**Kick-off: four-axis palletizing robot arm**

Food, feed and cement plants ask us for a floor-mounted robot arm that stacks cases and sacks on pallets all day. They want one arm to serve several pallets round it. We plan 400 a year, as a middle-priced industrial machine.

**What it must do**
- Carry 100 kg, gripper included, at a reach of 3,200 mm from its vertical axis.
- Keep the load level to 0.3° wherever the arm goes.
- At 2.0 m from the axis, bring the tool flange to any height from 300 to 1,900 mm above the floor.
- Swing through at least one full turn in all.
- Swing half a turn with full load at full reach within 2.5 s.
- Repeat a position to ±0.5 mm.
- If the control fails at full speed and load, the main axes must still be stopped mechanically. Parts that are spent in such a crash may be renewed.

**What it must fit**
- Existing floor plates: eight M24 anchors on a 936 mm circle, in pairs 7.5° either side of four diagonals, with a 20 mm pin between each pair.
- Grippers to ISO 9409-1-160 with M10 screws. Each needs a field bus and a 10 mm air hose.
- Our control cabinet: 400 V, 13.5 kW, servo axes with resolvers, 24 V brakes.
- Mass up to 1,350 kg, for the customers' lifting gear.
- Dust and hose water: IP65.

**How we work**
We are a machine builder that works in castings, machining and sheet metal. Two limits count. Our boring head finishes two seats in one pass only if they lie within 150 mm, and our lathe takes no shaft much over 300 mm.

The designer's answer:

**What the load asks of the joints**

1. *Geometry.* The shoulder stands 350 mm out and 750 mm up. Upper arm 1,250, forearm 1,350 and a flange 250 ahead of the wrist pivot add up to 3,200 mm.

2. *Holding torque.* A level load moves with the wrist pivot, so its lever at the shoulder is 2.6 m: 981 N × 2.6 m = 2,550 N m. With the arm's own estimated masses, the shoulder holds about 6,500 N m when flat. The elbow holds about 2,300 N m: 160 kg of load and wrist at 1.35 m, plus the forearm.

**Keeping the load level**

3. *Links, not a fifth drive.* A driven wrist tilt would add a motor and reducer of about 22 kg at 2.6 m, or 560 N m at the shoulder. Two passive parallelograms do the job: column, upper arm, rear link and bell crank; then bell crank, forearm, top link and wrist.

4. *Crank angles.* The short sides are 500 mm long, at 150° and 40°. Over the whole range neither parallelogram comes nearer than 21° to flat, so the shortest lever is 500 × sin 21° = 179 mm. The load's 245 N m then puts 1.4 kN into the top link. Braking at 1 g with the load 500 mm below the pivot makes it 4.1 kN. A lug on the forearm in a groove of the bell crank guards the second parallelogram's limit if the control fails, but still needs buffers.

**Driving the arm**

5. *Elbow motor at the elbow.* A motor at the shoulder would need a third link train. The elbow turns 176° against the upper arm, so that train would come within 2° of flat, with hardly any lever, somewhere in the range. The elbow drive weighs about 76 kg and costs 930 N m at the shoulder, which the counterbalance can take.

6. *One motor for three axes.* Cycloidal reducers have preloaded main bearings, which also serve as the joint bearings. Rated torque is motor torque × ratio × 0.85, cut to what the driver gives and the reducer bears.

| Axis | Ratio | Needed, held | Rated / peak |
|---|---|---|---|
| Column | 185 | none | 4,200 / 10,500 N m |
| Shoulder | 185 | 1,300 flat, up to about 2,500 with the arm right back, after the counterbalance | 4,200 / 10,500 N m |
| Elbow | 171 | 2,300 | 3,200 / 7,800 N m |
| Flange | 81 | none | 550 / 1,400 N m |

At 3,300 rpm, ratio 185 gives 107°/s; we use 105.

7. *Shoulder joint.* Fifteen M16 screws hold the arm to the carrier on a radius of 98 mm. At 110 kN each and a friction of 0.15 they hold 15 × 110 × 0.15 × 0.098 = 24 kN m. The drive's peak is 10.5. They go 32 mm, two diameters, into the light alloy. There 110 kN shears the threads at about 95 MPa, too much to trust to A356 without heat treatment, so the upper arm needs T6 or steel thread inserts, and its threads a full sum, before release.

**Taking the weight off the shoulder**

8. *Oil and gas, not steel springs.* Without help, 6,500 N m exceeds the rated 4,200. A cylinder pulls on the arm 185 mm from the shoulder, with 178 mm of lever when the arm is flat and almost none when it is upright. At 175 bar on 1,659 mm² it pulls 29 kN and takes 5,200 N m. Coil springs of the same pull and 211 mm stroke would store 8 kJ, about 41 kg of spring steel at 700 MPa. Two 0.5 l accumulators weigh 5.2 kg.

**Iron below, light alloy above**

9. *Base and column* are ductile iron, for stiffness where mass hardly moves. *Upper arm, forearm, bell crank, rear link and wrist* are A356. The forearm weighs about 35 kg; in iron it would be some 58 kg more. A composite forearm would be lighter still, but needs moulds and a trade that we lack. With 8 mm walls its bending stress under the held load is about 6 MPa, so stiffness rules.

10. *Top link* is a 60 × 90 × 3 aluminium tube with bonded and pinned eyes.

11. *Bell crank* runs on a 254 mm slim ball bearing round the steel flange that carries the elbow motor. A stub axle beyond the motor would put it over 300 mm further out.

12. *Pivots.* The other five link pivots use pairs of 32006 taper rollers, preloaded by a ground spacer or shim. Link eyes are 60 wide and rear-link forks 120, so each is bored in one pass. The forearm's eye (170) and the wrist's fork (256) exceed 150 mm; their second seat is centred on a mandrel in the first.

**When the control fails**

13. *Folding buffers.* At 105°/s the column axis carries 3.8 kJ and the shoulder 2.4 kJ. Steel tubes that fold at 100 kN absorb 5 kJ over 50 mm and 3.5 kJ over 35 mm. That is enough once drive power is cut. A column drive that pushed on at its peak, while the stop pin moves 71 mm, would add 10,500 N m × 71 / 301 = 2.5 kJ, and a shoulder drive 10,500 N m × 35 / 240 = 1.5 kJ, more than their buffers have to spare. The elbow has to stop about 0.5 kJ in forearm, wrist and load and 0.3 kJ in the motor's rotor. With the upper arm right back, their weight adds 2,300 N m × cos 32° × 22 / 230 = 0.2 kJ as the buffer folds. That makes 1.0 kJ, more than the 880 J of a 40 kN tube, so the elbow's buffers take 55 kN × 22 mm = 1.2 kJ. They bend the forearm's casting at about 133 MPa where the stop stands on it, so the forearm is heat-treated to T6, with a yield of 165. An elbow drive that pushed on at its peak would add 7,800 N m × 22 / 230 = 0.7 kJ, again too much. The folding arm meets its buffer when the elbow is bent by 158.5°. If it did so 4° later, the forearm would touch the column after 10 mm of folding, and the wrist the upper arm after 16. Those 4° are 16 mm at the buffer, so it folds its full 22 mm with 4 to spare. In most poses, though, the forearm's lug meets an end of the bell crank's groove first, and has no buffer. At 165 MPa on 19 × 24 mm it bears 75 kN, so it would have to crush by 11 mm to take 0.8 kJ. Both ends of the groove need buffers and limit switches too. The shoulder can also drive the lug there: raising the stretched arm at full speed does so at 20.5°, with up to 2.4 kJ behind it. How much of that these buffers must take has to be worked out. Limit switches wired past the control must cut all three drives before a buffer is met; how early has to be worked out. The column and the elbow can spare 5° at each end. The shoulder has only 1.5° between full reach and its buffer, 14 ms at full speed, so that stop must sit lower and the cylinder leave room for it.

14. *More than one turn.* A fixed stop would end the swing short of 360°. A pin under the column throws a hinged dog over between two buffers, which allows ±185°. The two ends of the swing overlap, so the column's limit switches must also sense which way the dog lies.

**Lines through four joints**

15. Ten lines run in a 42.5 mm conduit that rolls round the pedestal on a 131 mm bend. Elbow and wrist motor lines go up inside the upper arm; the gripper's bus and air go outside it. Both sets meet at a bracket on the forearm. A cast case at the rear covers the resolver board, which only joins lines. Four resolvers with six lines each, and the thermistors in series, make 26 lines, which leave by a 28-pin socket of their own. The cabinet reads resolvers, so a board that sent it data wouldn't do.

**Making it, 400 a year**
- Large pieces: sand castings with milled seats. Draft and cored rooms shape them; tooling holes hold them for milling. The forearm gets its T6 treatment before that.
- Covers, brackets and clamp rings: laser-cut, folded where needed.
- Pins, gland, piston and flanges: turned; pivot pins hardened and ground.
- Piston rod, 400 mm: sawn from ground shafting and finished on the mill, since the lathe can't take it.
- Pinions: turned, hobbed, case-hardened.
- Bought: motors, reducers, bearings, seals, accumulators, buffers, connectors, conduit holders.

**Assembly and service**
1. Fit dog, loop guide, drum and boxes to the base.
2. Screw the first reducer to the column, lower both, and drive the case screws through a hole in the deck, turning the column from one to the next. Fit its motor.
3. Hang the upper arm with its reducer; fit the second motor, then the link anchor.
4. Build the forearm with elbow drive and bell crank; screw it to the upper arm.
5. Pin on the wrist, then both links.
6. Hang, shim and charge the counterbalance.
7. Lay the lines, fill oil, and zero each axis with its gauge cartridge.

**Check against the brief**

| Target | Verdict |
|---|---|
| 100 kg at 3,200 mm | Met; held torques are within the ratings |
| Level to 0.3° | To be tested. Links held to 0.1 mm, bearing play and tube stretch take up to about 0.2° |
| 300 to 1,900 mm high at 2.0 m | Met: from floor level to 2,170 mm |
| One full turn | Met: 370° |
| Half turn in 2.5 s | Met by calculation: 10,500 N m on about 2,260 kg m² gives 2.1 s. For 2.5 s, 5,300 N m will do, or 11.4 kW from the motor at full speed, which the cabinet can supply |
| ±0.5 mm | To be tested |
| Mechanical stop | Missed until limit switches cut the drives and the forearm's lug has buffers. A drive that pushes on at its peak is too much for the buffers of column, shoulder or elbow. With power cut before the stop, those buffers are enough, but in most poses the forearm meets its lug's stop first, which has none |
| Floor plate, tool flange, gripper lines | Met: eight 25 mm holes, 7.5° either side of four 20 mm pin holes, on 936 mm; six M10 on 160 mm; field bus and 10 mm air hose up to the wrist |
| Cabinet | Voltage, brakes and resolvers met. Motor ratings add up to 21.8 kW, so the control must share out 13.5 kW; to be tested |
| 1,350 kg | Met: 1,200 kg |
| IP65 | To be tested. Drives, pivots, sockets and board case are sealed singly; drum and connector box only guard sheathed cables. The first reducer's oil breather has just a filter, and must give way to one rated IP65 |
| Middle price | Not costed; pieces and hours have to be priced for 400 a year |

**Weak spots I accept**
- No riser can stand on the column's shoulder seat, so some shrinkage stays inside. Radiograph the first castings. The arm hangs on this seat, so it needs chills in the mould.
- The wrist's 8 mm drain must be kept clear of paint and dirt.
- The link anchor spans the first motor's well, so plan to unbolt it for a motor change. The wrist could then swing down, so first level the forearm and lock the bell crank to it with a 10 mm pin, 70 long. The model has its holes but not yet the pin, which must be added and supplied with the robot. The load's 245 N m and the wrist's 120 or so, at 172 mm, put 2.1 kN on the pin, or 27 MPa in shear.

**To do next**
1. Work out how early the limit switches must act and how much the lug's buffers must take, then draw the switches, the lower shoulder stop and buffers for the forearm's lug. The model that follows lacks all three, and isn't released without them.
2. Settle the chills with the foundry; they hold up only the column's casting.
3. Before release, choose T6 or thread inserts for the upper arm and work out its threads, and add the locking pin and an oil breather rated IP65.

design.py (build123d, millimetres) builds the pieces and their assembly, and ends with product, the parts list, where each made piece names the folder of its shop programs. Its other words: bodies: what moves as one, the first standing still; joins: how the copies of a body hold; joints: a tree, each at 0 in the pose drawn; stops: copies that meet at the end of a range; loops: pins that close a linkage; couples: gears, screws, belts and cables; followers: pushed along until they touch; springs: their two ends; cables: drawn only; order: each copy with the way it comes from, and how far; show: about six seconds of the product at work; stands: false if it is held, hung or bolted down; mounted: what a wall, door or bench holds; pushed: stays until it is moved on; carries: the load of its use; yearly: how many are made in a year; spec: the ratings, loads, sizes and flows of such a product; drives: what moves each axis; tools: tool points with their payload; unit: two parts of one bought reducer or screw; tolerances: datums, sizes and fits that matter, by piece. Part 1 of 5:

FILE: design.py
"""Four-axis palletizing robot: 100 kg payload, 3,200 mm reach, two parallelograms and a counterbalance."""
import math
from bisect import bisect
from collections import namedtuple
from functools import cache
from itertools import accumulate

from build123d import *


X, Y, Z = Vector(1, 0, 0), Vector(0, 1, 0), Vector(0, 0, 1)
EYE = "eye"  # an outline's node is (a, b, corner radius), or (a, b, radius, EYE): a circle that the outline wraps
STOCK = 3  # machining stock on castings
BORING_REACH = 150  # two seats of one pin are bored in one pass, if they lie within this
LEAD_IN = 0.8  # chamfer at the mouth of every seat that fits
EDGE_BREAK = 0.5  # chamfer on cut edges that a hand meets
SEAL_LEAD, SHORT_LEAD = (1.9, 5), (1.2, 2)  # cones that lead a shaft or bore over a seal: across, along
NIP = 0.2  # a clamped ring or head stands this far out of its seat
# Metric screws: pitch, clearance hole, head diameter, hexagon socket
METRIC = {3: (0.5, 3.4, 5.5, 2.5), 4: (0.7, 4.5, 7, 3), 5: (0.8, 5.5, 8.5, 4), 6: (1, 6.6, 10, 5), 8: (1.25, 9, 13, 6),
          10: (1.5, 11, 16, 8), 12: (1.75, 13.5, 18, 10), 16: (2, 17.5, 24, 14), 20: (2.5, 22, 30, 17)}
TAP_DRILL = {3: 2.5, 4: 3.3, 5: 4.2, 6: 5, 8: 6.8, 10: 8.5, 12: 10.2, 16: 14, 20: 17.5}

Seat = namedtuple("Seat", "at up d high cored fit beyond", defaults=(0, False, 0))  # a milled round: floor, open side, diameter, height, the cast hole in it; beyond: as in_line sets it
Groove = namedtuple("Groove", "at up d wide")  # in a bore: its lower flank, the side that the cutter comes from
Rim = namedtuple("Rim", "at up d inside", defaults=(False,))  # a round edge that is broken: that of a faced boss, or a recess's mouth
Drill = namedtuple("Drill", "at along d depth thread tapped pitch sink", defaults=(0, 0, 0, 0))
Screws = namedtuple("Screws", "d length grip spots along kind", defaults=("ISO4762",))  # spots: under the heads; grip: from there to the tapped piece
Flap = namedtuple("Flap", "nodes holes flaps edge angle roll", defaults=((), (), None, 90, 0))  # a sheet's face, and those bent from its edges, or rolled to a radius
Turned = namedtuple("Turned", "outer inner", defaults=((),))  # (radius, z) with z rising
Motor = namedtuple("Motor", "side long flange spigot circle screw shaft stub key centre")
Reducer = namedtuple("Reducer", "d flange pilot back front hub face input_at input_z pinion ratio")
Pinion = namedtuple("Pinion", "motor hub seal_at hub_end neck teeth_from long module teeth screw")


def polar(r, angle, y=0):
    """A point of the side view, at an angle above +x."""
    return Vector(r * math.cos(math.radians(angle)), y, r * math.sin(math.radians(angle)))


def ring(r, angles, z=0, place=Location()):
    """Points on a circle about a place's z; a number of points is spread evenly, half a step off x."""
    angles = [(k + 0.5) * 360 / angles for k in range(angles)] if isinstance(angles, int) else angles
    return [point(place, r * math.cos(math.radians(a)), r * math.sin(math.radians(a)), z) for a in angles]


def point(place, *xyz):
    return (place * Pos(Vector(*xyz))).position


def way(place, direction):
    return point(place, direction) - place.position


def facing(at, z_dir, x_dir=None):
    x_dir = x_dir or (X if abs(Vector(z_dir).X) < 0.9 else Z)
    return Location(Plane(at, x_dir=x_dir - Vector(z_dir) * x_dir.dot(Vector(z_dir)), z_dir=z_dir))


def screws_on(place, d, length, grip, r, angles, z, sign=1, kind="ISO4762"):
    """A ring of screws about a place's z, with their heads at z."""
    return Screws(d, length, grip, ring(r, angles, z, place), way(place, Z * sign), kind)


SHOULDER = Vector(350, 0, 750)
UPPER_L, FORE_L = 1250, 1350
FLANGE_OUT, FLANGE_DOWN = 250, 260
CRANK_L, REAR_CRANK_A, FRONT_CRANK_A = 500, 150, 40  # the short sides of the two parallelograms
A1_AT, UPPER_A, FORE_A = 27, 55, -56  # the column on the base; upper arm and forearm above the horizontal
A1_LIMIT, A2_LIMITS, A3_LIMITS, A4_LIMIT = 185, (0, 129), (-19, 157), 350
REAR_CRANK, FRONT_CRANK = polar(CRANK_L, REAR_CRANK_A), polar(CRANK_L, FRONT_CRANK_A)
ELBOW = SHOULDER + polar(UPPER_L, UPPER_A)
WRIST_PIVOT = ELBOW + polar(FORE_L, FORE_A)
ANCHOR_PIVOT = SHOULDER + REAR_CRANK
TRUNNION = Vector(-345, -240, 620)
ROD_EYE = polar(185, 100, TRUNNION.Y)  # on the upper arm
BASE = Rot(0, 0, -A1_AT)
ARM = Pos(SHOULDER) * Rot(0, -UPPER_A, 0)
FORE = Pos(ELBOW) * Rot(0, -FORE_A, 0)
CRANK = Pos(ELBOW)
REAR = Pos(ANCHOR_PIVOT) * Rot(0, -UPPER_A, 0)
TOP = Pos(ELBOW + FRONT_CRANK) * Rot(0, -FORE_A, 0)
WRIST = Pos(WRIST_PIVOT)
PULL = point(ARM, ROD_EYE) - TRUNNION
CAN = Pos(TRUNNION) * Rot(0, -math.degrees(math.atan2(PULL.Z, PULL.X)), 0)
ROD = CAN * Pos(PULL.length, 0, 0)

# ---- Drives: servo motors with resolver and brake, on two-stage cycloidal reducers; sizes ----
BIG_MOTOR = Motor(side=192, long=300, flange=14, spigot=180, circle=215, screw=12, shaft=38, stub=80, key=(10, 8, 63), centre=(12, 28))  # shaft ends DIN 748, with centre threads DIN 332-2
SMALL_MOTOR = Motor(side=126, long=210, flange=10, spigot=110, circle=130, screw=8, shaft=24, stub=50, key=(8, 7, 28), centre=(8, 19))
SPIGOT_H = 4
PINION_START = 5  # from the motor's flange
SHORT_PINION = Pinion(BIG_MOTOR, hub=55, seal_at=PINION_START, hub_end=85, neck=28, teeth_from=108, long=130, module=2, teeth=17, screw=70)  # the hob runs out over its neck
LONG_PINION = SHORT_PINION._replace(seal_at=180, hub_end=195, teeth_from=218, long=240, screw=180)  # its seal sits in the wall that shuts the oil off from the forearm
SMALL_PINION = Pinion(SMALL_MOTOR, hub=35, seal_at=PINION_START, hub_end=54, neck=20, teeth_from=70, long=84, module=1.5, teeth=17, screw=50)
BONDED_SEALS = {12: (12.7, 18, 1.5), 8: (8.7, 14, 1)}  # steel rings with a rubber lip keep the oil from running down the pinions' screws
A1_GEAR_Z, A1_FLOOR_Z, A1_MOTOR_AT = 200, 370, (-40, 102)
A2_GEAR_Y, A2_MOTOR_Y, A2_WALL = -60, -14, 32
A3_GEAR_Y, A3_MOTOR_Y = -150, 118
A4_GEAR_Z, A4_MOTOR_Z = -172, -112
A1_GEAR = Reducer(d=500, flange=45, pilot=430, back=40, front=100, hub=390, face=125, input_at=A1_MOTOR_AT, input_z=(40, 62), pinion=SHORT_PINION, ratio=185)
A2_GEAR = Reducer(d=370, flange=35, pilot=284, back=10, front=92, hub=250, face=102, input_at=(0, 0), input_z=(62, 84), pinion=SHORT_PINION, ratio=185)
A3_GEAR = Reducer(d=330, flange=38, pilot=280, back=70, front=42, hub=260, face=52, input_at=(0, 0), input_z=(-50, -28), pinion=LONG_PINION, ratio=171)
A4_GEAR = Reducer(d=230, flange=36, pilot=150, back=14, front=39, hub=130, face=48, input_at=(0, 0), input_z=(10, 24), pinion=SMALL_PINION, ratio=81)
A1_PLACE = Pos(0, 0, A1_GEAR_Z)  # each reducer's z runs from the case's mounting face toward its output
A2_CASE, A2_CARRIER = facing(SHOULDER + Y * A2_GEAR_Y, -Y), facing(Y * A2_GEAR_Y, -Y)
A3_CASE, A3_CARRIER = facing(Y * A3_GEAR_Y, -Y), facing((UPPER_L, A3_GEAR_Y, 0), -Y)
A4_PLACE = facing((FLANGE_OUT, 0, A4_GEAR_Z), -Z)
A1_MOTOR = facing((*A1_MOTOR_AT, A1_FLOOR_Z), -Z, -X)  # each motor's z is its shaft, its x the side of its sockets
A2_MOTOR = facing(SHOULDER + Y * A2_MOTOR_Y, -Y, -X)
A3_MOTOR = facing(Y * A3_MOTOR_Y, -Y, -Z)
A4_MOTOR = facing((FLANGE_OUT, 0, A4_MOTOR_Z), -Z, -X)
BIG_SEAL, SMALL_SEAL = (55, 72, 8), (35, 52, 7)  # bore, outside, width
O_CORD, O_GROOVE = 3, (4, 2.4)  # face groove for a 3 mm O-ring: width, depth
PLUG_THREAD, ACCUMULATOR_THREAD, FITTING_THREAD = (10, 8, 1), (18, 12, 1.5), (14, 10, 1.5)  # diameter, length, pitch
# A1 is filled to the mark on its breather's dipstick, 2 over the carrier; a dome cast in the deck leaves 0.7 l of air over 3.3 l of oil
A1_DRAIN, A1_FILLER = Rot(0, 0, 168) * facing((267, 0, 151), X), facing((-20, -38, A1_FLOOR_Z + STOCK), Z)
AIR_DOME, AIR_DOME_Z, FILLER_THREAD, DIPSTICK = [(-118, 4, 12), (-104, -62, 60), (-40, -116, 60), (40, -116, 60), (104, -62, 60), (118, 4, 12)], (326, 354), (16, 12, 1.5), (4, 56)
# The other three are filled by measure, to nine tenths of their room. The elbow's plugs open between its main bearings, on a room round the carrier
A3_PLUG_Z, A3_OIL_ROOM, A3_OIL_WAYS, OIL_WAY_D = 11, (220, -26, 10), ring(106, 3), 20  # the room: inner diameter, from, to
CARRIER_RINGS = {A1_GEAR: 356, A2_GEAR: 222}  # bores of the O-rings on the two carriers that are open to the oil, outside their screws
A1_CARRIER_R, A1_CLOCK_A = 165, 351  # a diamond pin among the screws clocks the carrier, and with it the input gear, to the motor's seat
A1_CLOCK = ring(A1_CARRIER_R, [A1_CLOCK_A], A1_GEAR_Z + A1_GEAR.face)[0]

# ---- Passive pivots: two taper roller bearings 32006 between lip seals, on circlips in one plain bore (at the wrist on shoulders); insides ----
PIVOT_D, PIVOT_OD, PIVOT_T, PIVOT_CUP = 30, 55, 17, 13
PIVOT_CORE, JOURNAL, PIVOT_SEAL_W, PIVOT_INSET = 48, 42, 6, 7
CIRCLIP_T, CIRCLIP_GROOVE, CIRCLIP_RING, CIRCLIP_LUG, CIRCLIP_GAP = 2, (58, 2.15), 5, 6.8, 8  # DIN 472 55 x 2
SPACER_OD, SPACER_BORE = 36, 31  # a spacer between the cones, ground to suit its pair, sets their preload
PIN_HEAD, STUB_HEAD, PIN_HEAD_H = 50, 76, 5
SLEEVE_L, NUT_D, NUT_H, NUT_ROOM, NUT_PITCH = 24, 44, 11, 62, 1.5  # slotted nut with a nylon ring, drawn up solid on the spacer at 150 N m; its socket is 58 across
PIN_KEY, PIN_KEY_R, PIN_KEY_SEAT = (4, 8), 14, 3  # a fork's pin is held by two holes in its head, first with a spanner and then by a dowel in its cap
PIN_PRESS, PIN_SLIP = 0.08, 0.02  # a ground pin in its bored seat: pressed in at the bench, or pushed in on the robot
CAP_D, CAP_T, CAP_SCREW_R = 100, 6, 41
BOSS_R, FORK_GAP = 55, 2
LINK_Y, LINK_HALF, LINK_FORK = 115, 30, 60  # the levelling train's middle plane; half widths of an eye and of its fork
TIP_HALF, TIP_FORK, TIP_R = 85, 128, 52  # the same at the wrist pivot
TOP_Y, TOP_W, TOP_H, TOP_WALL, TOP_EYE_L, TOP_PLUG_L, GLUE_GAP = 179, 60, 90, 3, 70, 50, 0.4
TOP_PLUG_LEAD, EYE_COVER_T, EYE_COVER_WALL, EYE_COVER_OUT = 1.5, 10, 2, 3
TOP_PIN_D, TOP_PIN_Z = 8, (-20, 20)  # the eyes are bonded in a length jig, and two cross pins lock each

# ---- Base ----
BASE_R, BASE_FLAT, FOOT_R, FOOT_TOP, FOOT_SPREAD, FOOT_HOLE, FOOT_PIN = 503, 445, 468, 42, 7.5, 25, 20
DRUM_Z, DRUM_TOP, DRUM_R, DRUM_TOP_R, DRUM_T, DRUM_SCREW_UP = 92, 304, 433, 394, 1.5, 12
DRUM_ROLLS, DRUM_ROLL_R = 18, 365  # the cone is rolled in steps of one radius, with narrow flats between
DRUM_SCREWS_A, SEAM_TABS, SEAM_TAB_H, SEAM_GAP = (20, 140, 220), (125, 205), 20, 1.6  # undone at its seam above the box, the drum springs open and comes off forward
SUMP_Z, SUMP_T = 146, 12  # the pedestal's floor shuts the oil room under the first reducer
FOOT_SEAT = (54, 40)  # spot face for an anchor's washer and socket: diameter, height
BASE_SECTION = [(262, 6, 0), (BASE_R, 6, 0), (BASE_R - 1, 38, 6), (486, 66, 10), (447, 78, 8), (442, DRUM_Z, 3), (DRUM_R - 0.4, DRUM_Z, 0), (DRUM_R - 4.8, 116, 0),
                (412, 116, 3), (408, 28, 20), (290, 28, 20), (264, 160, 40), (262, A1_GEAR_Z + STOCK, 0), (211, A1_GEAR_Z + STOCK, 0),
                (209, SUMP_Z, 5), (0, SUMP_Z, 0), (0, SUMP_Z - SUMP_T, 0), (243, SUMP_Z - SUMP_T, 15)]  # pedestal
BASE_DRAINS = ring(345, (55, 160, 235, 325), 28)
BASE_WINDOW = (150, 30, 72)  # cable way through the rear rim: width, floor, roof
BOX_FOOT, BOX_TILT, BOX_W, BOX_H, BOX_T = Vector(-625, 0, 15), 15, 370, 190, 3
BOX = Pos(BOX_FOOT) * Rot(0, BOX_TILT, 0) * facing((0, 0, 0), X, Y)
CASE_AT, CASE_W, CASE_H, CASE_HIGH, CASE_WALL, CASE_POSTS, CASE_BOSS = (115, 70), 138, 140, 65, 5, (60, 59), 8  # the resolver board's case, on the box's right side
CASE_SPOT_D, CASE_SPOT = 12, 1.5  # spot faces under its screws' heads: diameter, depth
GASKET_T, GASKET_SET, COVER_T = 2, 1.6, 2  # the case's gasket, free and squeezed
CASE_DEEP, CASE_WAY = CASE_HIGH + GASKET_SET, (46, 0, 32.4)
GLAND_THREAD, GLAND_FLATS, GLAND_H, GLAND_WAYS, SIGNAL_D = (32, 9, 1.5), 36, 30, ring(7.5, 5), 7  # one gland seals and grips the case's five cables
BOARD_W, BOARD_H, BOARD_T, BOARD_LIFT, BOARD_SHIFT, BOARD_HOLES = 100, 84, 1.6, 9, 8, (92, 76)
RESOLVER_PLUGS, DATA_PLUG, PLUG_H = [(31.5 - 21 * k, -31) for k in range(4)], (0, 33), 12  # on the board
POWER_SOCKET, SERVICE_SOCKET = (44, 142, 30, 130), (44, 94, 28, 83)  # rectangular connector housings 24B and 10B: width, length, height, screw centres
SOCKET_SCREW_W, SOCKET_FOOT, DATA_SOCKET = 32, 5, (40, 40, 26, 32)
SOCKET_BACK, DATA_BACK, BOX_FLOOR_L = 40, 25, 174  # each socket is sealed behind by a shell with glands
SOCKETS_AT = [(138, 95), (40, 110), (-55, 110), (-138, 135)]
BOX_FRONT = [(-377, 197), (-397, 96), (-451, 96), (-451, 56), (-451, 14)]  # the side walls reach over the foot to the drum
BOX_LIP, BOX_ROOF = 26, (193, 111, 417)
CLINCH = {4: (5.4, 7.9, 2), 6: (8.7, 11, 4)}  # a clinch nut's hole, body and height
# The cable loop rolls round the pedestal between a clip on the base and one under the column's deck
LOOP_D, LOOP_R, LOOP_Z, LOOP_ENDS_A, LOOP_BEND_A = 42.5, 362, (51.5, 313.5), (204, 173), 310  # conduit NW36; its bend stands there with A1 at 0
LOOP_CLIP_SIZE = (25, 3, 33)  # width, band, from its middle to its screw
LOOP_CLIPS = [facing(p, up, -Vector(p.X, p.Y).normalized()) for a, z, up in zip(LOOP_ENDS_A, (32, 338), (Z, -Z)) for p in ring(LOOP_R, [a], z)]
# A guide carries the loop's upper run over the stop dog, and keeps it off the stop pin
GUIDE_SECTION, GUIDE_A, GUIDE_RAMP = [(331, 275, 1), (393, 275, 1), (393, 281, 3), (337, 281, 3), (337, 304, 2.5), (331, 304, 2.5)], 32, (45, 20)  # half its arc; each end's length and fall
GUIDE_LEG_A, GUIDE_LEG, GUIDE_FOOT, GUIDE_FOOT_Z, GUIDE_SCREW = 25, (366, 392, 6, 18), (30, 36, 8), 32, (375, 20)  # a leg: from, to, wall, half width; a foot: depth, width, height; its screw: radius, off the leg
EARTH, TERMINAL_T, TERMINAL_L = facing((-BASE_FLAT, 120, 40), -X, Z), 1.7, 18  # on bare metal

# ---- Column ----
COLUMN_RIGHT_Y, COLUMN_LEFT_Y, COLUMN_WALL = -76, 270, 16
COLUMN_FOOT, COLUMN_LEAN = (-428, 340), 8  # the rear wall's foot, and its lean
rear_x = lambda z: COLUMN_FOOT[0] + (z - COLUMN_FOOT[1]) * math.tan(math.radians(COLUMN_LEAN))
COLUMN_RIGHT = [(*COLUMN_FOOT, 24), (385, 340, 24), (420, 490, 120), (SHOULDER.X, SHOULDER.Z, 245, EYE), (140, 958, 50), (-170, 726, 300), (rear_x(695), 695, 50)]
COLUMN_LEFT = [(*COLUMN_FOOT, 24), (385, 340, 24), (410, 510, 120), (SHOULDER.X, SHOULDER.Z, 212, EYE), (170, 892, 50), (-40, 668, 300), (rear_x(634), 634, 36)]
COLUMN_LOW = [(-460, -120, 20), (420, -120, 20), (350, 300, 190), (-460, 300, 20)]  # in plan, the front left corner follows the deck ...
COLUMN_HIGH = [(-460, -120, 20), (700, -120, 20), (620, 310, 60), (-460, 310, 20)]  # ... and opens toward the funnel
FUNNEL_R, FUNNEL_TIP, FUNNEL_LIP = 172, (168, 640, 40), 20
DECK_SECTION = [(0, 329, 0), (125, 329, 0), (126, 322, 0), (191, 322, 0), (192, 316, 0), (222, 316, 0), (225, 334, 0), (233, 342, 0), (384, 339, 0), (391, 331, 0), (393, 309, 0), (403, 309, 0),
                (408, 352, 10), (330, 366, 200), (236, 366, 10), (226, A1_FLOOR_Z + STOCK, 6), (0, A1_FLOOR_Z + STOCK, 0)]
DOME_SECTION = [(0, 352, 0), (228, 352, 0), (422, 336, 0), (424, 350, 0), (396, 398, 12), (250, 408, 150), (150, 464, 50), (0, 464, 0)]
DOME_PLAN = [(-150, -60, 0), (-190, -300, 60), (-128, -440, 0), (440, -440, 0), (440, -60, 0)]
WING_POCKET, WING_PLAN = [(244, 320, 0), (380, 320, 0), (378, 374, 0), (369, 384, 0), (255, 391, 0), (246, 383, 0)], [(-125, -420, 20), (420, -420, 20), (420, -104, 20), (-125, -104, 20)]  # from below
TROUGH, TROUGH_Z = [(158, -262, 10), (300, -262, 10), (300, -70, 0), (158, -70, 0)], 404  # where the inner conduit leaves
LIP_R, LIP_INSIDE = (390, 462), [(-500, -404, 0), (-160, -404, 40), (-110, -370, 40), (0, -370, 0), (0, 0, 0), (-500, 0, 0)]  # the shelf runs out into a lip round the wing
SHELF_Y, SHELF_Z, SHELF_UNDER = (-442, -404), 480, 418
SHELF = [(-438, SHELF_UNDER, 12), (-95, SHELF_UNDER, 120), (75, 322, 260), (440, 322, 0), (440, 344, 0), (105, 344, 240), (-95, SHELF_Z + STOCK, 80), (-436, SHELF_Z + STOCK, 0)]
CRADLE = [(-410, 440, 0), (-410, 405, 30), (-340, 352, 90), (-150, 352, 90), (-70, 400, 0), (-70, 440, 0), (-150, 372, 110), (-335, 372, 90)]
CRADLE_X = (-432, -140)
COLUMN_RIBS, RIB_W, RIB_Z, RIB_OUT, LIFT_Z = (-100, 55), 58, (400, 648), 8, 445  # ribs with the threads for a fork pocket
LEDGE = [(-290, 340, 0), (235, 340, 0), (210, 412, 14), (-290, 412, 8)]
LEDGE_POCKETS = [[(x, 378, 6), (x + 58, 378, 6), (x + 58, 402, 6), (x, 402, 6)] for x in (-262, -192)]
SHELF_BOLTS_X, SHELF_BOLT_Z, SHELF_PAD_R, SHELF_PAD_OUT = (-342, -187), 455, 27, 4
MARK_PAD = [(66, 344, 3), (116, 328, 3), (122, 346, 3), (72, 362, 3)]  # for the foundry's mark, on the lip; the column lies on it and the two bolt pads for milling
RIB_BOSS, RIB_BOSS_Z = (40, 4), 619  # diameter, height
RIM_LUGS = [(-137, 64, 432, 309, 352), (-81, 52, 420, 309, 326)]  # angle, width, radius, from, to
NAME_PAD, NAME_PAD_A, NAME_PAD_R, NAME_PAD_TILT = [(-42, -30, 10), (42, -30, 10), (42, 150, 10), (-42, 150, 10)], 66, 240, 5.5  # the flat on the shoulder housing
SPOUT_PAD = [(-404, 348, 8), (-292, 348, 8), (-292, 520, 60), (-318, 612, 20), (-372, 612, 20)]
SPOUT_PLATE, SPOUT_PLATE_W, SPOUT_PLATE_H, SPOUT_PLATE_T = facing((-346, COLUMN_LEFT_Y + RIB_OUT, 425), Y, Z), 96, 136, 3
WELL = [(-366, -58, 30), (130, -58, 30), (130, 250, 30), (-366, 250, 30)]
DECK_WAY, DECK_WAY_D, DECK_WAY_BEND = ring(LOOP_R, [160], 368)[0], 56, 54  # its mouths are rounded for the lines that turn up through it
DRIVER_WAY, DRIVER_WAY_D = 160, 24  # turning the column brings this hole in its deck over each screw of the first reducer's case
CLAMP_HOLE = 6.6  # drains and tooling holes, by which the large castings are screwed down for milling
DECK_DRAINS = [*(Vector(x, y, 372) for x, y in ((-330, 10), (-230, 190), (-150, 345), (170, 335))), *(Vector(x, -330, 410) for x in (-60, 140))]
WALL_HOLES = [Vector(x, COLUMN_RIGHT_Y, z) for x, z in ((-100, 715), (-40, 752), (20, 795), (80, 845))]
FUNNEL_WAY, FUNNEL_WAY_D = Vector(150, 150, 640), 56
REAR_COVER_AT, REAR_COVER_W, REAR_COVER_H, REAR_COVER_DEEP, COVER_LIP = (112, 500), 200, 236, 48, 20
REAR_COVER = Pos(rear_x(REAR_COVER_AT[1]), *REAR_COVER_AT) * Rot(0, COLUMN_LEAN, 0) * facing(-X * REAR_COVER_DEEP, X, Y)
ANCHOR_LEGS = [(246, 662), (-52, 727)]  # y and z of the two rear feet
ANCHOR_LEG_X, ANCHOR_LUG_X, ANCHOR_LEG_W, ANCHOR_TOE, ANCHOR_TOE_T, ANCHOR_EDGE = -192, -258, 44, Vector(152, LINK_Y, 972), 22, 8
ANCHOR_SIDE = [(-238, 640, 0), (-146, 640, 0), (-146, 860, 130), (-10, 950, 10), (-60, 965, 8), (-130, 950, 30), (-238, 880, 110)]
ANCHOR_ARM = [(ANCHOR_PIVOT.X, ANCHOR_PIVOT.Z, BOSS_R - 3, EYE), (-120, 930, 0), (-60, 915, 0), (30, 975, 160), (120, 976, 0), (120, 996, 0), (30, 1008, 250)]
CHEEK = [(-436, SHELF_Z - STOCK, 0), (-138, SHELF_Z - STOCK, 0), (-325, 714, 22), (-385, 714, 16)]
CHEEK_NOTCH = [(-326, SHELF_Z - 9, 0), (-312, SHELF_Z - 9, 0), (-312, SHELF_Z + 7, 2), (-326, SHELF_Z + 7, 2)]  # to prise it off its dowels
CHEEK_SCREWS_X, CHEEK_PAD_D = (-402, -296, -236), 90
CHEEK_DOWELS, DOWEL_D, DOWEL_L = [Vector(x, sum(SHELF_Y) / 2, SHELF_Z) for x in (-372, -266)], 10, 30  # they take the pull
CHEEK_DOWEL_ZONE = 0.02  # both are round, to share the pull, so their holes are held to this position in the shelf and in the cheek
DIAMOND_LAND, DIAMOND_ACROSS, DIAMOND_PLAY = 1, 8, 0.03  # a diamond pin's head bears on two lands only, so that its hole may lie 0.15 off to either side of them
DIAMOND_L, DIAMOND_TIGHT = 36, 0.02  # its p6 shank is pressed in, and it is as long as its two blind holes, whose floors keep it in both
CHEEK_PLUG = facing((-368, sum(SHELF_Y) / 2, CHEEK[2][1]), Z)  # closes the thread by which the cheek is lifted
TOE_PAD = [(128, 82, 8), (236, 82, 8), (236, 148, 8), (128, 148, 8)]
ANCHOR_DOWELS = [Vector(ANCHOR_LEG_X, y, z) for y, z in ANCHOR_LEGS]  # a round pin and a diamond pin place the levelling train's fixed pivot
ANCHOR_CLAMPING = [Vector(x, LINK_Y - 9, 993) for x in (0, 55)]  # tooling holes in its pocket

# ---- End stops, which are met just past the controller's limits ----
# At 105 degrees a second and full reach with the rated load, A1 carries 3.8 kJ and A2 2.4. Their buffers are steel tubes under a pad, which fold at 100 kN:
# A1's over 50 (5 kJ), A2's over 35 (3.5 kJ). The elbow's fold at 55 kN over 22 (1.2 kJ). All stall the drives without folding, and are renewed after a crash
BUFFER_D, BUFFER_H, A1_BUFFER_H, ELBOW_BUFFER_H, BUFFER_STUD, STOP_OVER = 63, 63, 90, 40, (12, 22), 1.5
BUFFER_PAD, BUFFER_WALL, ELBOW_BUFFER_PAD, ELBOW_BUFFER_WALL = 16, 2.5, 6, 1.8
# A1 turns more than once round: a pin under the column throws a dog on the base over from one buffer to the other.
# While a buffer folds the pin bears 70 kN, and the dog swings on 24 degrees with 24 of its head still on the pin
DOG_A, DOG_PIVOT, DOG_L, DOG_NECK, DOG_W, DOG_T, DOG_SWING, DOG_BUFFER_AT = 116, Vector(0, 293, 66), 220, 161, 50, 50, 30, 120
DOG_PIN, DOG_PLAY, DOG_CHEEK, DOG_PAD = (25, 110), 1, (64, 26, 99), (180, 30)  # diameter, length; at each side; width, thickness, top; width and thickness of the pedestal's flat
DOG_FRAME = Rot(0, 0, DOG_A - 90) * Pos(DOG_PIVOT)  # y points outward
DOG = DOG_FRAME * Rot(0, -DOG_SWING, 0)
A1_STOPS = [DOG_FRAME * Rot(0, s * DOG_SWING, 0) * facing((s * (DOG_W / 2 + A1_BUFFER_H), 0, DOG_BUFFER_AT), -X * s) for s in (-1, 1)]
DOG_POST = (50, 142, 225)  # thickness, top, heel
STOP_PIN_D, STOP_PIN_R, STOP_PIN_Z, STOP_PIN_SEAT, STOP_PIN_BOSS = 50, 301, 212, 78, (43, 12)  # the boss: radius, and half the straight between its ends
STOP_PIN = ring(STOP_PIN_R, [DOG_A + 180], 312)[0]
STOP_PIN_PLACE = Rot(0, 0, DOG_A + 180) * Pos(STOP_PIN_R, 0, STOP_PIN.Z)
STOP_PIN_WEBS = [[(-72, -46, 0), (-9, -46, 0), (-9, 46, 0), (-72, 46, 0)], [(20, -10, 0), (82, -10, 0), (82, 10, 0), (20, 10, 0)]]  # they tie the boss to both walls of the wing
GUIDE = Rot(0, 0, DOG_A - 90)
# A lug on the upper arm meets a buffer on the column head-on
STOP_R, STOP_Y, STOP_LUG_A, STOP_LUG_W, STOP_LUG_Y = 240, -112, -98, 56, -88
STOP_ENDS, STOP_FACE = [(s, STOP_LUG_A + limit + s * STOP_OVER) for s, limit in zip((-1, 1), A2_LIMITS)], STOP_LUG_W / 2 + BUFFER_H
STOP_BLOCK = [(STOP_R - 32, STOP_FACE), (STOP_R + 32, STOP_FACE), (262, 113), (205, 153), (152, 143)]  # along the lug, and ahead of it
STOP_LUG_FOOT = [(-204, -75, 0), (-186, -75, 6), (-147, -STOP_LUG_W / 2 + 1, 0), (-147, STOP_LUG_W / 2 - 1, 0), (-186, 75, 6), (-204, 75, 0)]  # y, and across; it spreads the blow over the hub
A2_STOPS = [facing(SHOULDER + polar(STOP_R, a, STOP_Y) + polar(s * STOP_FACE, a + 90), polar(-s, a + 90), Y) for s, a in STOP_ENDS]
# When the elbow is shut, a buffer on the forearm's bar meets the upper arm's front
STOP_BAR, STOP_BAR_L, STOP_BAR_OVER, STOP_BAR_HOLE = 60, 92, 32, 17
SHUT_BUFFER = facing((264, -206, 75), -polar(1, 73), Y)  # square to the arm when most of it has folded
STOP_BAR_PLACE = SHUT_BUFFER * Pos(-STOP_BAR_OVER, 0, -STOP_BAR / 2)
# When it is open, a lug on the forearm's hub meets a buffer on the upper arm's inner side
OPEN_STOP_R, OPEN_STOP_Y, OPEN_PAD_A = 218, -118, 152
OPEN_PAD = [(-240, 0, 0), (OPEN_STOP_Y + 30, 0, 4), (OPEN_STOP_Y + 30, 38, 14), (-196, 104, 0), (-240, 104, 0)]  # y, and behind the buffer's foot
OPEN_PAD_PLACE = Pos(UPPER_L, 0, 0) * Rot(0, -OPEN_PAD_A, 0) * Pos(OPEN_STOP_R, 0, 0)
OPEN_BUFFER = OPEN_PAD_PLACE * facing(Y * OPEN_STOP_Y, -Z)
OPEN_LUG, OPEN_LUG_W = [(-80, -78, 0), (-46, -70, 0), (16, -40, 20), (16, 0, 4), (-80, 0, 0)], 52  # from the buffer's axis, and behind its face
OPEN_LUG_PLACE = Rot(0, -(OPEN_PAD_A + A3_LIMITS[0] - STOP_OVER), 0) * Pos(OPEN_STOP_R, OPEN_STOP_Y, -ELBOW_BUFFER_H)
# A lug on the forearm's hub runs in a groove of the bell crank, whose ends keep the wrist's parallelogram 19 degrees from folding flat even when the controller's limits are off; they still need buffers
FORE_LIMITS, CRANK_GROOVE_A, CRANK_GROOVE, CRANK_LUG = (-94, 19), (25, 160), (160, 185, 114), (163, 182, 110)  # the forearm above the horizontal; from and to; radii and y of floor or top
CRANK_LUG_A = [a - limit - s * STOP_OVER for a, limit, s in zip(CRANK_GROOVE_A, FORE_LIMITS, (-1, 1))]
LOCK_D, LOCK_AT = 10.5, polar(sum(CRANK_LUG[:2]) / 2, sum(CRANK_LUG_A) / 2, CRANK_LUG[2])  # with the forearm level, a 10 mm pin through the bell crank locks it to this lug for service

# ---- Zeroing: a probe pushes the pin of a cartridge on one link into a notch on the next, with A1 and A4 at 0, the upper arm upright and the forearm level ----
GAUGE_THREAD, GAUGE_D, GAUGE_H, GAUGE_REACH, SHORT_GAUGE_REACH, GAUGE_GAP = (12, 8), 20, 34, 44, 12, 3  # reach: from its seat to the tip of its pin at rest
POST_D, POST_BODY, POST_SEAT, POST_H, LONG_POST_H, NOTCH_D = 16, 18, 20, 53, 105, 8  # the notch is a cone of 90 degrees
A1_ZERO = facing(ring(262, [178], A1_GEAR_Z)[0], Z)
A2_ZERO, A3_ZERO = facing(SHOULDER + Vector(-205, -90, 172), -Y), facing(polar(178, 15, A3_GEAR_Y), -Y)
over_post = lambda high: Pos(0, 0, high + GAUGE_GAP + GAUGE_REACH)
A1_GAUGE = A1_ZERO * over_post(LONG_POST_H)
A2_GAUGE = Rot(0, 90, 0) * Pos(-SHOULDER) * A2_ZERO * over_post(POST_H)
A3_GAUGE = Pos(UPPER_L, 0, 0) * Rot(0, 90, 0) * A3_ZERO * over_post(POST_H)
GAUGE_LUG_T, GAUGE_BRACKET = 42, (64, 5, 93, 64)  # the wrist's bracket: width, thickness, from the axis to its edge, down to the cartridge
GAUGE_PLATE_T, GAUGE_PLATE_R, GAUGE_PLATE_SPAN = 8, 14, 20  # the shoulder's cartridge stands in a steel plate
GAUGE_PLATE = facing(A2_GAUGE.position + Y * GAUGE_PLATE_T, -Y, polar(1, -30))

# ---- Counterbalance; its inside ----
CAN_R, CAN_WALL, CAN_REAR, CAN_FRONT, CAN_PLATE, CAN_RIB_R, CAN_RIB, CAN_BAND, CAN_HALF = 156, 8, -184, 372, 20, 166, 14, (-36, 36), 160
CAN_LID_R, CAN_LID_T, CAN_WINDOW_R = 140, 4, 112
BALL_D, BALL_OD, BALL_W, BALL_RING_W, BALL_SPHERE = 40, 62, 28, 22, 53  # spherical plain bearing GE40ET-2RS
TRUNNION_SEAT, TRUNNION_FLOOR, TRUNNION_CAP, PRESS, SQUEEZE = 42, 31, (75, 7), 0.04, 0.7
SHIM = (BALL_D + 0.2, 50, 1)  # one each side of the canister, chosen from 0.5 to 1.5 to leave 0.1 of play
TRUNNION_L, TRUNNION_SINK = TRUNNION_SEAT + SHIM[2] + BALL_W + 1, (15, 9)
BALL_SEAT = BALL_OD - 0.06
CYLINDER_BORE, BARREL_OD, BARREL_L, ROD_D, PISTON_L = 56, 70, 295, 32, 42
BLOCK_X, BLOCK_W, BLOCK_H, BARREL_SEAT, PORT_Z, OIL_WAY_X = 312, 90, 230, 8, 90, 340
BARREL_END = BLOCK_X + BARREL_SEAT - BARREL_L
TIE_AT, END_PLATE_T = 34, 10
GLAND_D, GLAND_L, GLAND_NOSE, GLAND_NOSE_L, ROD_SEAL_W, CHAMBER_D = 42, 18, 48, 32, 7, 37
GLAND_COLLAR, WIPER, SEAL_ROOM = (56, 13), (40, 4), 0.5  # diameter and length of each; a groove is this much longer than its seal
ROD_L, ROD_EYE_L, ROD_EYE_R, ROD_EYE_W, PISTON_SEAT, PISTON_RECESS = 400, 60, 50, 30, 12, 20  # the piston stays clear of the head when the buffer has folded
ROD_NECK, ROD_RUN_OUT, ROD_FLATS = (30, 18), 10, (27, 13)  # a spanner holds the rod by flats outside the bellows; they lie on a neck, whose run-out leads it through the seal
PISTON_SEAL = (46, 14, 7)  # groove diameter, from the rear face, width
ACCUMULATOR_D, ACCUMULATOR_L = 104, 150
BELLOWS_FOLDS, BELLOWS_R, BELLOWS_ROOT, BELLOWS_T, BELLOWS_COLLAR = 7, (56, 42), (28, 23), 2.5, 10  # 45 long when shut; works between 51 and 262
BEAD_AT, BEAD_W, BEAD_H = 3, 4, 1  # the bead in its collar sits in a groove of the gland
BELLOWS_VENT, BELLOWS_VENTS = 6, 4  # on the side toward the column; they pass 1.1 l/s at 10 m/s
ROD_RING_AT, HARD_WASHER = 4, {16: (17, 28, 2.5), 12: (13, 24, 2.5)}  # the O-ring's groove, from the rod's end; hardened washers for screws that bear on bronze or light alloy
EARS_Y, EAR_R, EAR_SLOT, EAR_RECESS = (-335, -148), 55, 38, (68, 31, 70)
EAR_POCKET, EAR_COVE = [(28, 122, 8), (70, 56, 0), (100, 56, 0), (96, 140, 8), (58, 158, 8)], 12  # the ears' root runs on behind the slot and ties the shield to the hub; it is cored from inside
EYE_PIN_Y, EYE_PIN_HEAD = (-313, -192), (58, 8)  # its screw draws the pin onto the bore's floor, and its head stands clear of the outer ear

# ---- Upper arm; a row is: along it, front, back, from and to (to the right of the middle plane), fullness, widest line ----
ARM_ROWS = [(-60, -150, 190, 165, 372, (4, 7), 240), (10, -188, 205, 160, 386, (4, 7), 240), (110, -200, 172, 156, 396, (4, 7), 240), (210, -198, 134, 154, 400, (4.5, 7), 240),
            (330, -188, 119, 154, 400, (4.5, 7), 240), (520, -168, 116, 158, 394, (4.5, 7), 245), (760, -146, 116, 168, 378, (4.5, 7), 250), (980, -129, 118, 176, 358, (4.5, 7), 255),
            (1100, -126, 122, 207, 342, (4.5, 7), 265), (1240, -132, 134, 216, 318, (5, 7), 268)]
ARM_WALL, HUB_R, HUB_Y, HUB_SKIRT = 14, 205, -208, (192, -106)
SHIELD_EDGE = [(-300, -300, 0), (-30, -300, 0), (-25, -150, 40), (45, -110, 40), (28, 60, 150), (-60, 135, 0), (-60, 300, 0), (-300, 300, 0)]
SHIELD_RIB, SHIELD_COVE = [(-70, -220, 0), (160, -220, 0), (160, -200, 0), (0, -135, 0), (-70, -135, 0)], 20  # the front wall thickens toward the shield's open end
HEAD_R, HEAD_Y, HEAD_RECESS_R, HEAD_FLOOR_Y, HEAD_DISH = 147, -318, 129, -246, (130, 10)
HEAD_RIB, HEAD_RIB_W, HEAD_RIBS_A = [(135, -305, 0), (143, -305, 0), (162, -222, 4), (135, -222, 0)], 26, (0, 45, 90)
ARM_CLAMPS = [(160, -61, -408), (645, -44, -394), (1035, -23, -358), (1102, 0, -272)]  # along, across, y of the pads
ARM_NOTCH = [(1056, -30, 12), (1080, -30, 4), (1080, -73, 16), (1150, -73, 10), (1150, 73, 10), (1080, 73, 16), (1080, 34, 4), (1056, 34, 12)]  # where the inner conduit comes out
NOTCH_BACKING, NOTCH_BACKING_Z = [(960, -360, 0), (1120, -360, 0), (1120, -305, 0), (1060, -305, 40)], (40, 140)  # the wall thickens behind its two corners
ARM_BOSSES, ARM_CORE_HOLES = [(490, v, ARM_CLAMPS[0][2]) for v in (25, -120)], [facing((520, -160, -20), Y)]
ARM_HOLE, ARM_HOLE_D = Vector(830, -171, -20), 44
HEAD_BLEND = [(1060, -120, 0), (UPPER_L, 0, HEAD_R - 1, EYE), (1060, 114, 0)]  # the flanks run tangent into the head
ARM_DRAINS = [*(Vector(-155, HUB_Y, z) for z in (-55, 55)), *(Vector(UPPER_L, HEAD_FLOOR_Y, z) for z in (-40, 40))]  # drains and tooling holes
GAUGE_LUG = [(118, 110, 0), (244, 100, 0), (189, 195, 19, EYE), (155, 215, 19, EYE)]

FORE_ROWS = [(40, -166, 176, 76), (200, -110, 195, 76), (300, -62, 190, 76), (400, -33, 178, 76), (550, -12, 151, 76), (700, -6, 122, 76), (900, -13, 88, 76),
             (1100, -29, 63, 76), (1250, -43, 52, 76), (1345, -47, 48, 76)]  # along, under, over, half width
FORE_WALL, FORE_HUB_R, FORE_HUB_WALL, FORE_HUB_LEFT, FORE_PAD_R, FORE_PAD_Y, FORE_PILOT = 8, 185, 10, 80, 129, 88, (170, 8)
FORE_CLAMPS, FORE_PAD_SIDE = [(494, 82), (1119, 16)], -84
# The beam's core stands on a print through the hub and on one right across its tip; the first hole takes the sprue, the second vents
FORE_CORE_HOLES = [facing((x, 75 * s, z), Y * s) for x, s, z in ((620, -1, 62), (950, -1, 30), (1200, -1, 8), (1200, 1, 8))]
FORE_CORE_WAY, FORE_CORE_D, CORE_HOLE_D, CORE_PLUG_T = (100, -40, 215, 130, 25), 52, 32, 7
CORE_RIM_D, CORE_RIM_T = 116, 18  # the wall thickens inward round each of these holes
OIL_WALL = (-69, -57)  # behind the elbow's reducer
BREATHER, BREATHER_THREAD = facing(polar(FORE_HUB_R + 8, 102 - FORE_A, -30), polar(1, 102 - FORE_A)), (12, 10)  # airs the hollow forearm
CABLE_HORN, CABLE_HORN_Y, CABLE_HORN_A = [(150, -72, 0), (215, -38, 60), (300, -27, 18), (300, 27, 18), (215, 38, 60), (150, 72, 0)], (20, 34), -60  # guards the elbow motor's cables
BRACKET_Y, BRACKET_T, BRACKET_POSTS = -146, 8, [(215, 150), (330, 118), (425, 112)]
BRACKET = [(196, 132, 8), (238, 134, 6), (250, 161, 6), (322, 141, 6), (310, 98, 8), (442, 94, 8), (442, 222, 20), (230, 248, 45)]
BRACKET_WAYS, BRACKET_SPOUT_A = [(268, 200), (376, 184)], 30

# ---- Bell crank and links ----
CRANK_HUB_R, CRANK_BORE, CRANK_T, CRANK_PARTING, DRAFT = 166, 266, 48, 124, 1.5
SLIM_D, SLIM_OD, SLIM_W, SLIM_Y = 254, 273.05, 12.7, 93  # sealed four-point thin-section bearing; both rings sit line to line, each under a clamp ring
CLAMP_RING_OD, CLAMP_RING_T, INNER_RING_T = 312, 8, 6
MOTOR_FLANGE_D, MOTOR_FLANGE_NECK, MOTOR_FLANGE_BORE = 260, 236, 150  # of steel, as the bearing's ring is, and screwed hard onto the forearm
CRANK_SIDE = [(0, 0, CRANK_HUB_R, EYE), (208, 152, 300), (FRONT_CRANK.X, FRONT_CRANK.Z, BOSS_R - 1, EYE), (15, 200, 600), (REAR_CRANK.X, REAR_CRANK.Z, BOSS_R - 4, EYE), (-232, 128, 300)]

CRANK_POCKETS = [[(-186, 62, 8), (-166, 70, 8), (-146, 100, 60), (-108, 142, 12), (-106, 212, 20), (-205, 228, 55), (-262, 135, 45)],
                 [(-86, 158, 8), (-10, 186, 200), (60, 168, 8), (68, 222, 14), (-10, 210, 200), (-88, 212, 14)],
                 [(82, 158, 8), (132, 128, 80), (166, 76, 6), (196, 160, 100), (240, 222, 36), (170, 262, 40), (88, 226, 14)]]
CRANK_POCKET_Y, CRANK_HOLES, CRANK_HOLE_D = 122, [(-340, 224), (288, 276)], 18
REAR_SIDE = [(0, 0, BOSS_R - 1, EYE), (68, 4, 24), (UPPER_L / 2, 150, 1100), (UPPER_L - 68, 4, 24), (UPPER_L, 0, BOSS_R - 1, EYE), (UPPER_L / 2, 294, 1060)]
REAR_POCKET = [(88, 44, 20, EYE), (UPPER_L / 2, 164, 1112), (UPPER_L - 88, 44, 20, EYE), (UPPER_L / 2, 281, 1048)]
REAR_HALF, REAR_WAIST, REAR_WEB, REAR_SLOT = 37, 300, 7, 140
REAR_CLAMPING = [Vector(x, LINK_Y - REAR_WEB, z) for u, z in ((280, 120), (460, 172)) for x in (u, UPPER_L - u)]  # tooling holes in its web

# ---- Wrist ----
WRIST_FLOOR_Z, WRIST_LOW_R, WRIST_WALL, WRIST_LEAN, WRIST_RIM = -135, 104, 15, 18, (60, 22, 15)  # rim: x, z and its rise
HORN = [(0, 0, TIP_R, EYE), (120, -70, 40), (275, -60, 20), (322, 120, 300), (FRONT_CRANK.X, FRONT_CRANK.Z, BOSS_R, EYE), (140, 245, 480)]
HORN_WINDOW = [(66, 18, 18), (226, -34, 24), (262, 172, 34)]
HORN_SWEEP = [(10, 90, 0), (140, 90, 0), (140, 290, 0), (88, 290, 0), (88, 258, 0), (62, 165, 120), (10, 112, 0)]  # y and z: the cup's wall sweeps up into the horn
HORN_POCKETS = [[(18, 66, 8), (60, 62, 10), (330, 296, 10), (312, 322, 10), (160, 226, 380)], [(80, 44, 10), (268, 20, 10), (306, 130, 200), (362, 256, 12), (340, 274, 10)]]
HORN_CLAMPING = [Vector(x, TIP_FORK - 2 - WRIST_WALL, z) for x, z in ((85, 112), (170, 192), (255, 254))]  # tooling holes
RIGHT_CHEEK = [(0, 0, TIP_R, EYE), (130, -72, 20), (200, -60, 10), (200, 50, 10), (80, 32, 120)]
SIDE_WINDOW, FRONT_WINDOW = [(150, -62, 24), (300, -72, 24), (300, 52, 24), (150, 8, 24)], [(-48, -72, 24), (48, -72, 24), (58, 62, 30), (-58, 62, 30)]
WRIST_BOSS = Pos(FLANGE_OUT, 0, 0) * Rot(0, 0, 38) * facing((129, 0, -78), X)
WRIST_DRAIN, WRIST_DRAIN_D, WRIST_DRAIN_L = Pos(FLANGE_OUT, 0, 0) * Rot(0, 0, 135) * facing((117, 0, -130), polar(1, 140)), 8, 35  # the cup is always level, and drains from the edge of its floor
WRIST_CLAMP, WRIST_CLAMP_A = Vector(272, -TIP_FORK - STOCK, 52), 38
INTERFACE, INTERFACE_W, INTERFACE_FOOT, INTERFACE_H, INTERFACE_T = facing((352, -52, 112), Z), 90, 32, 62, 3  # the plate at which the gripper's lines end
ADAPTER_NECK_R, ADAPTER_FLANGE_T, ADAPTER_PILOT = 91, 12, (100, 7)
TOOL_D, TOOL_TOP, TOOL_PCD, TOOL_PILOT, TOOL_DOWEL = 224, -213, 160, (100, 8), 10  # ISO 9409-1-160-6-M10
A4_FILLER = Rot(0, 0, 135) * facing((ADAPTER_NECK_R, 0, -25), X)  # on the adapter

# ---- Conduits and their holders ----
CONDUIT_D, INNER_CONDUIT_D = 60, 54
HOLDER_LIFT, HOLDER_OD, HOLDER_W, HOLDER_SPAN, HOLDER_FOOT = 42, 86, 28, 57, 14
SPOUT_OD, SPOUT_H, SPOUT_SPAN, SPOUT_FOOT = 76, 30, 48, 8
COLUMN_HOLDERS = [facing((-40, 410, 382), Y, X), *(facing((420, y, 424), polar(1, -15), Y) for y in (90, -40)), facing((228, -215, TROUGH_Z), Z, Y)]
COLUMN_PADS = (140, 44, 44, 30)  # how deep each stands on the casting
ARM_HOLDERS = [facing((u, y, v), -Y) for u, v, y in ARM_CLAMPS]
FORE_HOLDERS = [facing((x, FORE_PAD_SIDE, z), -Y) for x, z in FORE_CLAMPS]
WRIST_HOLDERS = [facing(WRIST_CLAMP, -Y, polar(1, WRIST_CLAMP_A))]
COLUMN_SPOUTS = [facing((228, COLUMN_RIGHT_Y, 446), -Y), SPOUT_PLATE * Pos(0, 0, SPOUT_PLATE_T)]
FORE_SPOUTS = [facing((x, BRACKET_Y - BRACKET_T, z), -Y, polar(1, BRACKET_SPOUT_A)) for x, z in BRACKET_WAYS]
CLIP_W, CLIP_T = 7, 0.8


# ======== Shapes that the pieces are built from ========

def outline(nodes, grow=0.0):
    """A closed wire of lines and tangent arcs through nodes that run counter-clockwise, moved outward by grow."""
    unit = lambda a: Vector(math.cos(a), math.sin(a))
    spots = [(Vector(n[0], n[1]), n[2] if EYE in n else 0) for n in nodes]
    normals = [math.atan2((b - a).Y, (b - a).X) - math.acos((ra - rb) / (b - a).length) for (a, ra), (b, rb) in zip(spots, spots[1:] + spots[:1])]
    bends = []
    for node, (centre, r), before, after in zip(nodes, spots, normals[-1:] + normals, normals):
        turn = (after - before) % math.tau
        if not r:
            turn -= math.tau * (turn > math.pi)
            r = math.copysign(node[2], turn)
            centre -= unit(before + turn / 2) * ((r or -grow) / math.cos(turn / 2))
        bends.append([centre + unit(before + turn * f) * (r + grow) for f in (0, 0.5, 1)] if r else [centre])
    edges = []
    for bend, following in zip(bends, bends[1:] + bends[:1]):
        if len(bend) > 1:
            edges.append(Edge.make_three_point_arc(*bend))
        edges.append(Edge.make_line(bend[-1], following[0]))
    return Wire(edges)


def box_nodes(a0, b0, a1, b1, r=0):
    return [(a0, b0, r), (a1, b0, r), (a1, b1, r), (a0, b1, r)]


def slab(plane, nodes, start, end, edge=(0, 0), grow=0.0, to=None, draft=0, parting=None):
    """An outline drawn out along a plane's normal, to another outline if given, with rounded end edges, and draft away from a parting."""
    parting = start if parting is None else parting
    levels = sorted({start, end, *([parting] if draft and min(start, end) < parting < max(start, end) else [])}, reverse=start > end)
    wires = [plane.offset(h) * outline(to if to and h == end else nodes, grow - abs(h - parting) * math.tan(math.radians(draft))) for h in levels]
    solid = Solid.make_loft(wires, ruled=True) if to or draft else Solid.extrude(Face(wires[0]), plane.z_dir * (end - start))
    for h, r in zip((start, end), edge):
        if r:
            solid = solid.fillet(r, [e for e in solid.edges() if all(abs(plane.to_local_coords(e @ t).Z - h) < 1e-3 for t in (0, 0.5))])
    return solid


def side(nodes, y0, y1, parting=None, **more):
    """A slab with its outline in x and z."""
    return slab(Plane.XZ, nodes, -y0, -y1, parting=None if parting is None else -parting, **more)


def plan(nodes, z0, z1, **more):
    return slab(Plane.XY, nodes, z0, z1, **more)


def across(nodes, x0, x1, **more):
    """A slab with its outline in y and z."""
    return slab(Plane.YZ, nodes, x0, x1, **more)


def lathed(nodes, place=Location()):
    """A section of (radius, z, corner radius) revolved about a place's z."""
    return Solid.revolve(Plane.XZ * Face(outline([(*n, 0)[:3] for n in nodes])), 360, Axis.Z).moved(place)


def sector(nodes, angles, place=Location()):
    """A section of (radius, z, corner radius) swept about a place's z, from one angle to another."""
    return Solid.revolve(Plane.XZ * Face(outline(nodes)), angles[1] - angles[0], Axis.Z).moved(place * Rot(0, 0, angles[0]))


def rod(at, along, d, length, edge=0, draft=0):
    """A round boss from a point, its far edge rounded."""
    return lathed([(0, 0), (d / 2, 0), (d / 2 - length * math.tan(math.radians(draft)), length, edge), (0, length)], facing(at, along))


def tube(bore, od, z0, z1, place=Location()):
    return lathed(box_nodes(bore / 2, z0, od / 2, z1), place)


def section(x, y0, y1, z0, z1, n, mid, slope):
    """The outline across x: y0 to y1 wide at height mid, z0 to z1 high. n: 2 is an ellipse, 6 nearly square. Both halves lean in from mid by the draft."""
    y, half, edges = (y0 + y1) / 2, (y1 - y0) / 2, []
    for high, power in zip((z1 - mid, z0 - mid), n):
        lean = slope * abs(high)
        turns = [k * math.pi / 400 for k in range(401)]
        rise = [abs(math.sin(t)) ** (2 / power) if 0 < k < 400 else 0 for k, t in enumerate(turns)]
        fine = [Vector(x, y + (half - lean * r) * math.copysign(abs(math.cos(t)) ** (2 / power), math.cos(t)), mid + high * r) for t, r in zip(turns, rise)]
        run = [0, *accumulate((b - a).length for a, b in zip(fine, fine[1:]))]
        spots = [(bisect(run, s := run[-1] * k / 16) - 1, s) for k in range(1, 16)]
        points = [fine[0], *(fine[i] + (fine[i + 1] - fine[i]) * ((s - run[i]) / (run[i + 1] - run[i])) for i, s in spots), fine[-1]]
        ways = [Vector(0, -lean, sign * high).normalized() * (run[-1] / 16) for sign in (1, -1)]
        edges.append(Edge.make_spline(points, ways, parameters=list(range(17)), scale=False))
    return Wire(edges)


def limb(rows, wall=0.0, span=None, count=16, arcs=0):
    """A smooth beam along x through rows, or with a wall the room inside it; the sections stand at even steps, on curves that never overshoot."""
    flat = [(*r[:5], *r[5], r[6]) for r in rows]
    rates = [[(v - u) / (b[0] - a[0]) for u, v in zip(a, b)] for a, b in zip(flat, flat[1:])]
    slopes = [rates[0], *([2 * p * q / (p + q) if p * q > 0 else 0 for p, q in zip(a, b)] for a, b in zip(rates, rates[1:])), rates[-1]]
    first, last = span or (flat[0][0], flat[-1][0])
    wires = []
    for x in (first + (last - first) * i / (count - 1) for i in range(count)):
        k = min(max(bisect([r[0] for r in flat], x) - 1, 0), len(rates) - 1)
        h = flat[k + 1][0] - flat[k][0]
        t = (x - flat[k][0]) / h
        r = [(1 + 2 * t) * (1 - t) ** 2 * a + t * (1 - t) ** 2 * h * p + t * t * (3 - 2 * t) * b + t * t * (t - 1) * h * q for a, b, p, q in zip(flat[k], flat[k + 1], slopes[k], slopes[k + 1])]
        wires.append(Plane.XZ * section(x, r[1] + wall, r[2] - wall, r[3] + wall, r[4] - wall, r[5:7], r[7], math.tan(math.radians(2 * DRAFT))))
    if arcs:  # a plain core: each half section is so many arcs, and it runs straight from one section to the next
        wires = [Wire([Edge.make_three_point_arc(*(e @ ((k + f) / arcs) for f in (0, 0.5, 1))) for e in w.edges() for k in range(arcs)]) for w in wires]
    return Solid.make_loft(wires, ruled=bool(arcs))


def room_of(feature):
    """What a seat, a groove, a broken edge or a drilled hole takes away."""
    if isinstance(feature, Rim):
        r, out = feature.d / 2, -1 if feature.inside else 1
        return lathed([(r + out * EDGE_BREAK, -2 * EDGE_BREAK), (r + out * EDGE_BREAK, EDGE_BREAK), (r - out * 2 * EDGE_BREAK, EDGE_BREAK)][::out], facing(feature.at, feature.up))
    if isinstance(feature, Groove):
        return rod(feature.at, feature.up, feature.d, feature.wide)
    if isinstance(feature, Seat):
        r, high = feature.d / 2, feature.high
        mouth = [(r, high - LEAD_IN), (r + LEAD_IN, high)] if feature.fit else [(r, high)]
        return lathed([(0, 0), (r, 0), *mouth, (0, high)], facing(feature.at, feature.up))
    r, major = feature.d / 2, feature.thread / 2
    mouth = [(major, 0), (major, feature.tapped), (r, feature.tapped)] if major else [(feature.sink / 2, 0), (r, feature.sink / 2 - r)] if feature.sink else [(r, 0)]
    return lathed([(0, 0), *mouth, (r, feature.depth), (0, feature.depth + 0.6 * r)], facing(feature.at, feature.along))


def machined(blank, *features):
    """A blank with its seats milled and its holes drilled."""
    with BuildPart() as piece:
        add(blank)
        for group in features:
            add([room_of(f) for f in group], mode=Mode.SUBTRACT)
    return piece.part


def thread(at, along, d, tapped, pitch=0):
    """A blind tapped hole, drilled three pitches deeper; a fine pitch is named."""
    return Drill(Vector(at), along, d - pitch if pitch else TAP_DRILL[d], tapped + math.ceil(3 * (pitch or METRIC[d][0])), d, tapped, pitch)


def tapped(screws):
    return [thread(p + screws.along * screws.grip, screws.along, screws.d, math.ceil(screws.length - screws.grip + 2 * METRIC[screws.d][0])) for p in screws.spots]


def shallow(screws):
    """Tapped holes that must stay shut behind: the least run-out that the tap needs."""
    pitch = METRIC[screws.d][0]
    return [hole._replace(tapped=hole.tapped - pitch / 2, depth=hole.tapped + 1.5 * pitch) for hole in tapped(screws)]


def dowelled(spots, along):
    return [Drill(p, along, DOWEL_D, DOWEL_L / 2 + 3) for p in spots]


def tooling(spots, along, deep):
    return [Drill(p, along, CLAMP_HOLE, deep) for p in spots]


def post_seat(place):
    return Drill(place.position, way(place, -Z), POST_D, POST_SEAT + 2)


def clear(screws, before=0, past=1):
    sink = 2.24 * screws.d + 0.1 if screws.kind == "ISO10642" else 0
    return [Drill(p - screws.along * before, screws.along, METRIC[screws.d][1], before + screws.grip + past, sink=sink) for p in screws.spots]


def sunk(screws, deep, d=None):
    """Counterbores for the heads."""
    return [Seat(p, -screws.along, d or METRIC[screws.d][2] + 2, deep) for p in screws.spots]


def within(place, screws):
    """Screws as they lie in the coordinates of a piece that stands at a place."""
    back = place.inverse()
    return screws._replace(spots=[point(back, p) for p in screws.spots], along=way(back, screws.along))


def faced(at, up, d, cored=0, high=STOCK + 1):
    return Seat(Vector(at), up, d, high, cored)


def bored(mouth, up, d, deep, cored=0):
    """A seat that fits, from its finished mouth."""
    return Seat(Vector(mouth) - up * deep, up, d, deep, cored, True)


def boss_rims(at, half, d, parting=None):
    """Both edges of a boss that lies along y; with the y of a parting, it has draft from there."""
    taper = lambda end: 0 if parting is None else 2 * abs(end.Y - parting) * math.tan(math.radians(DRAFT))
    return [Rim(at + up * half, up, d - taper(at + up * half)) for up in (-Y, Y)]


def in_line(near, far):
    """Two seats that open away from each other. Each is roughed from its own side, and one pass from the near side finishes both."""
    return [near._replace(beyond=(near.at - far.at).dot(near.up) + far.high + 0.5), far._replace(beyond=None)]


def flap_edge(flap):
    """Where a flap's bend begins on its parent: x along the edge, y outward."""
    a, b = (Vector(*p) for p in flap.edge)
    return Location(Plane(b, x_dir=a - b, z_dir=Z))


def bend_axis(flap, t):
    """Its height over the parent; the inner radius is one thickness, unless the flap is rolled."""
    return (flap.roll or t) + t if flap.angle > 0 else -(flap.roll or t)
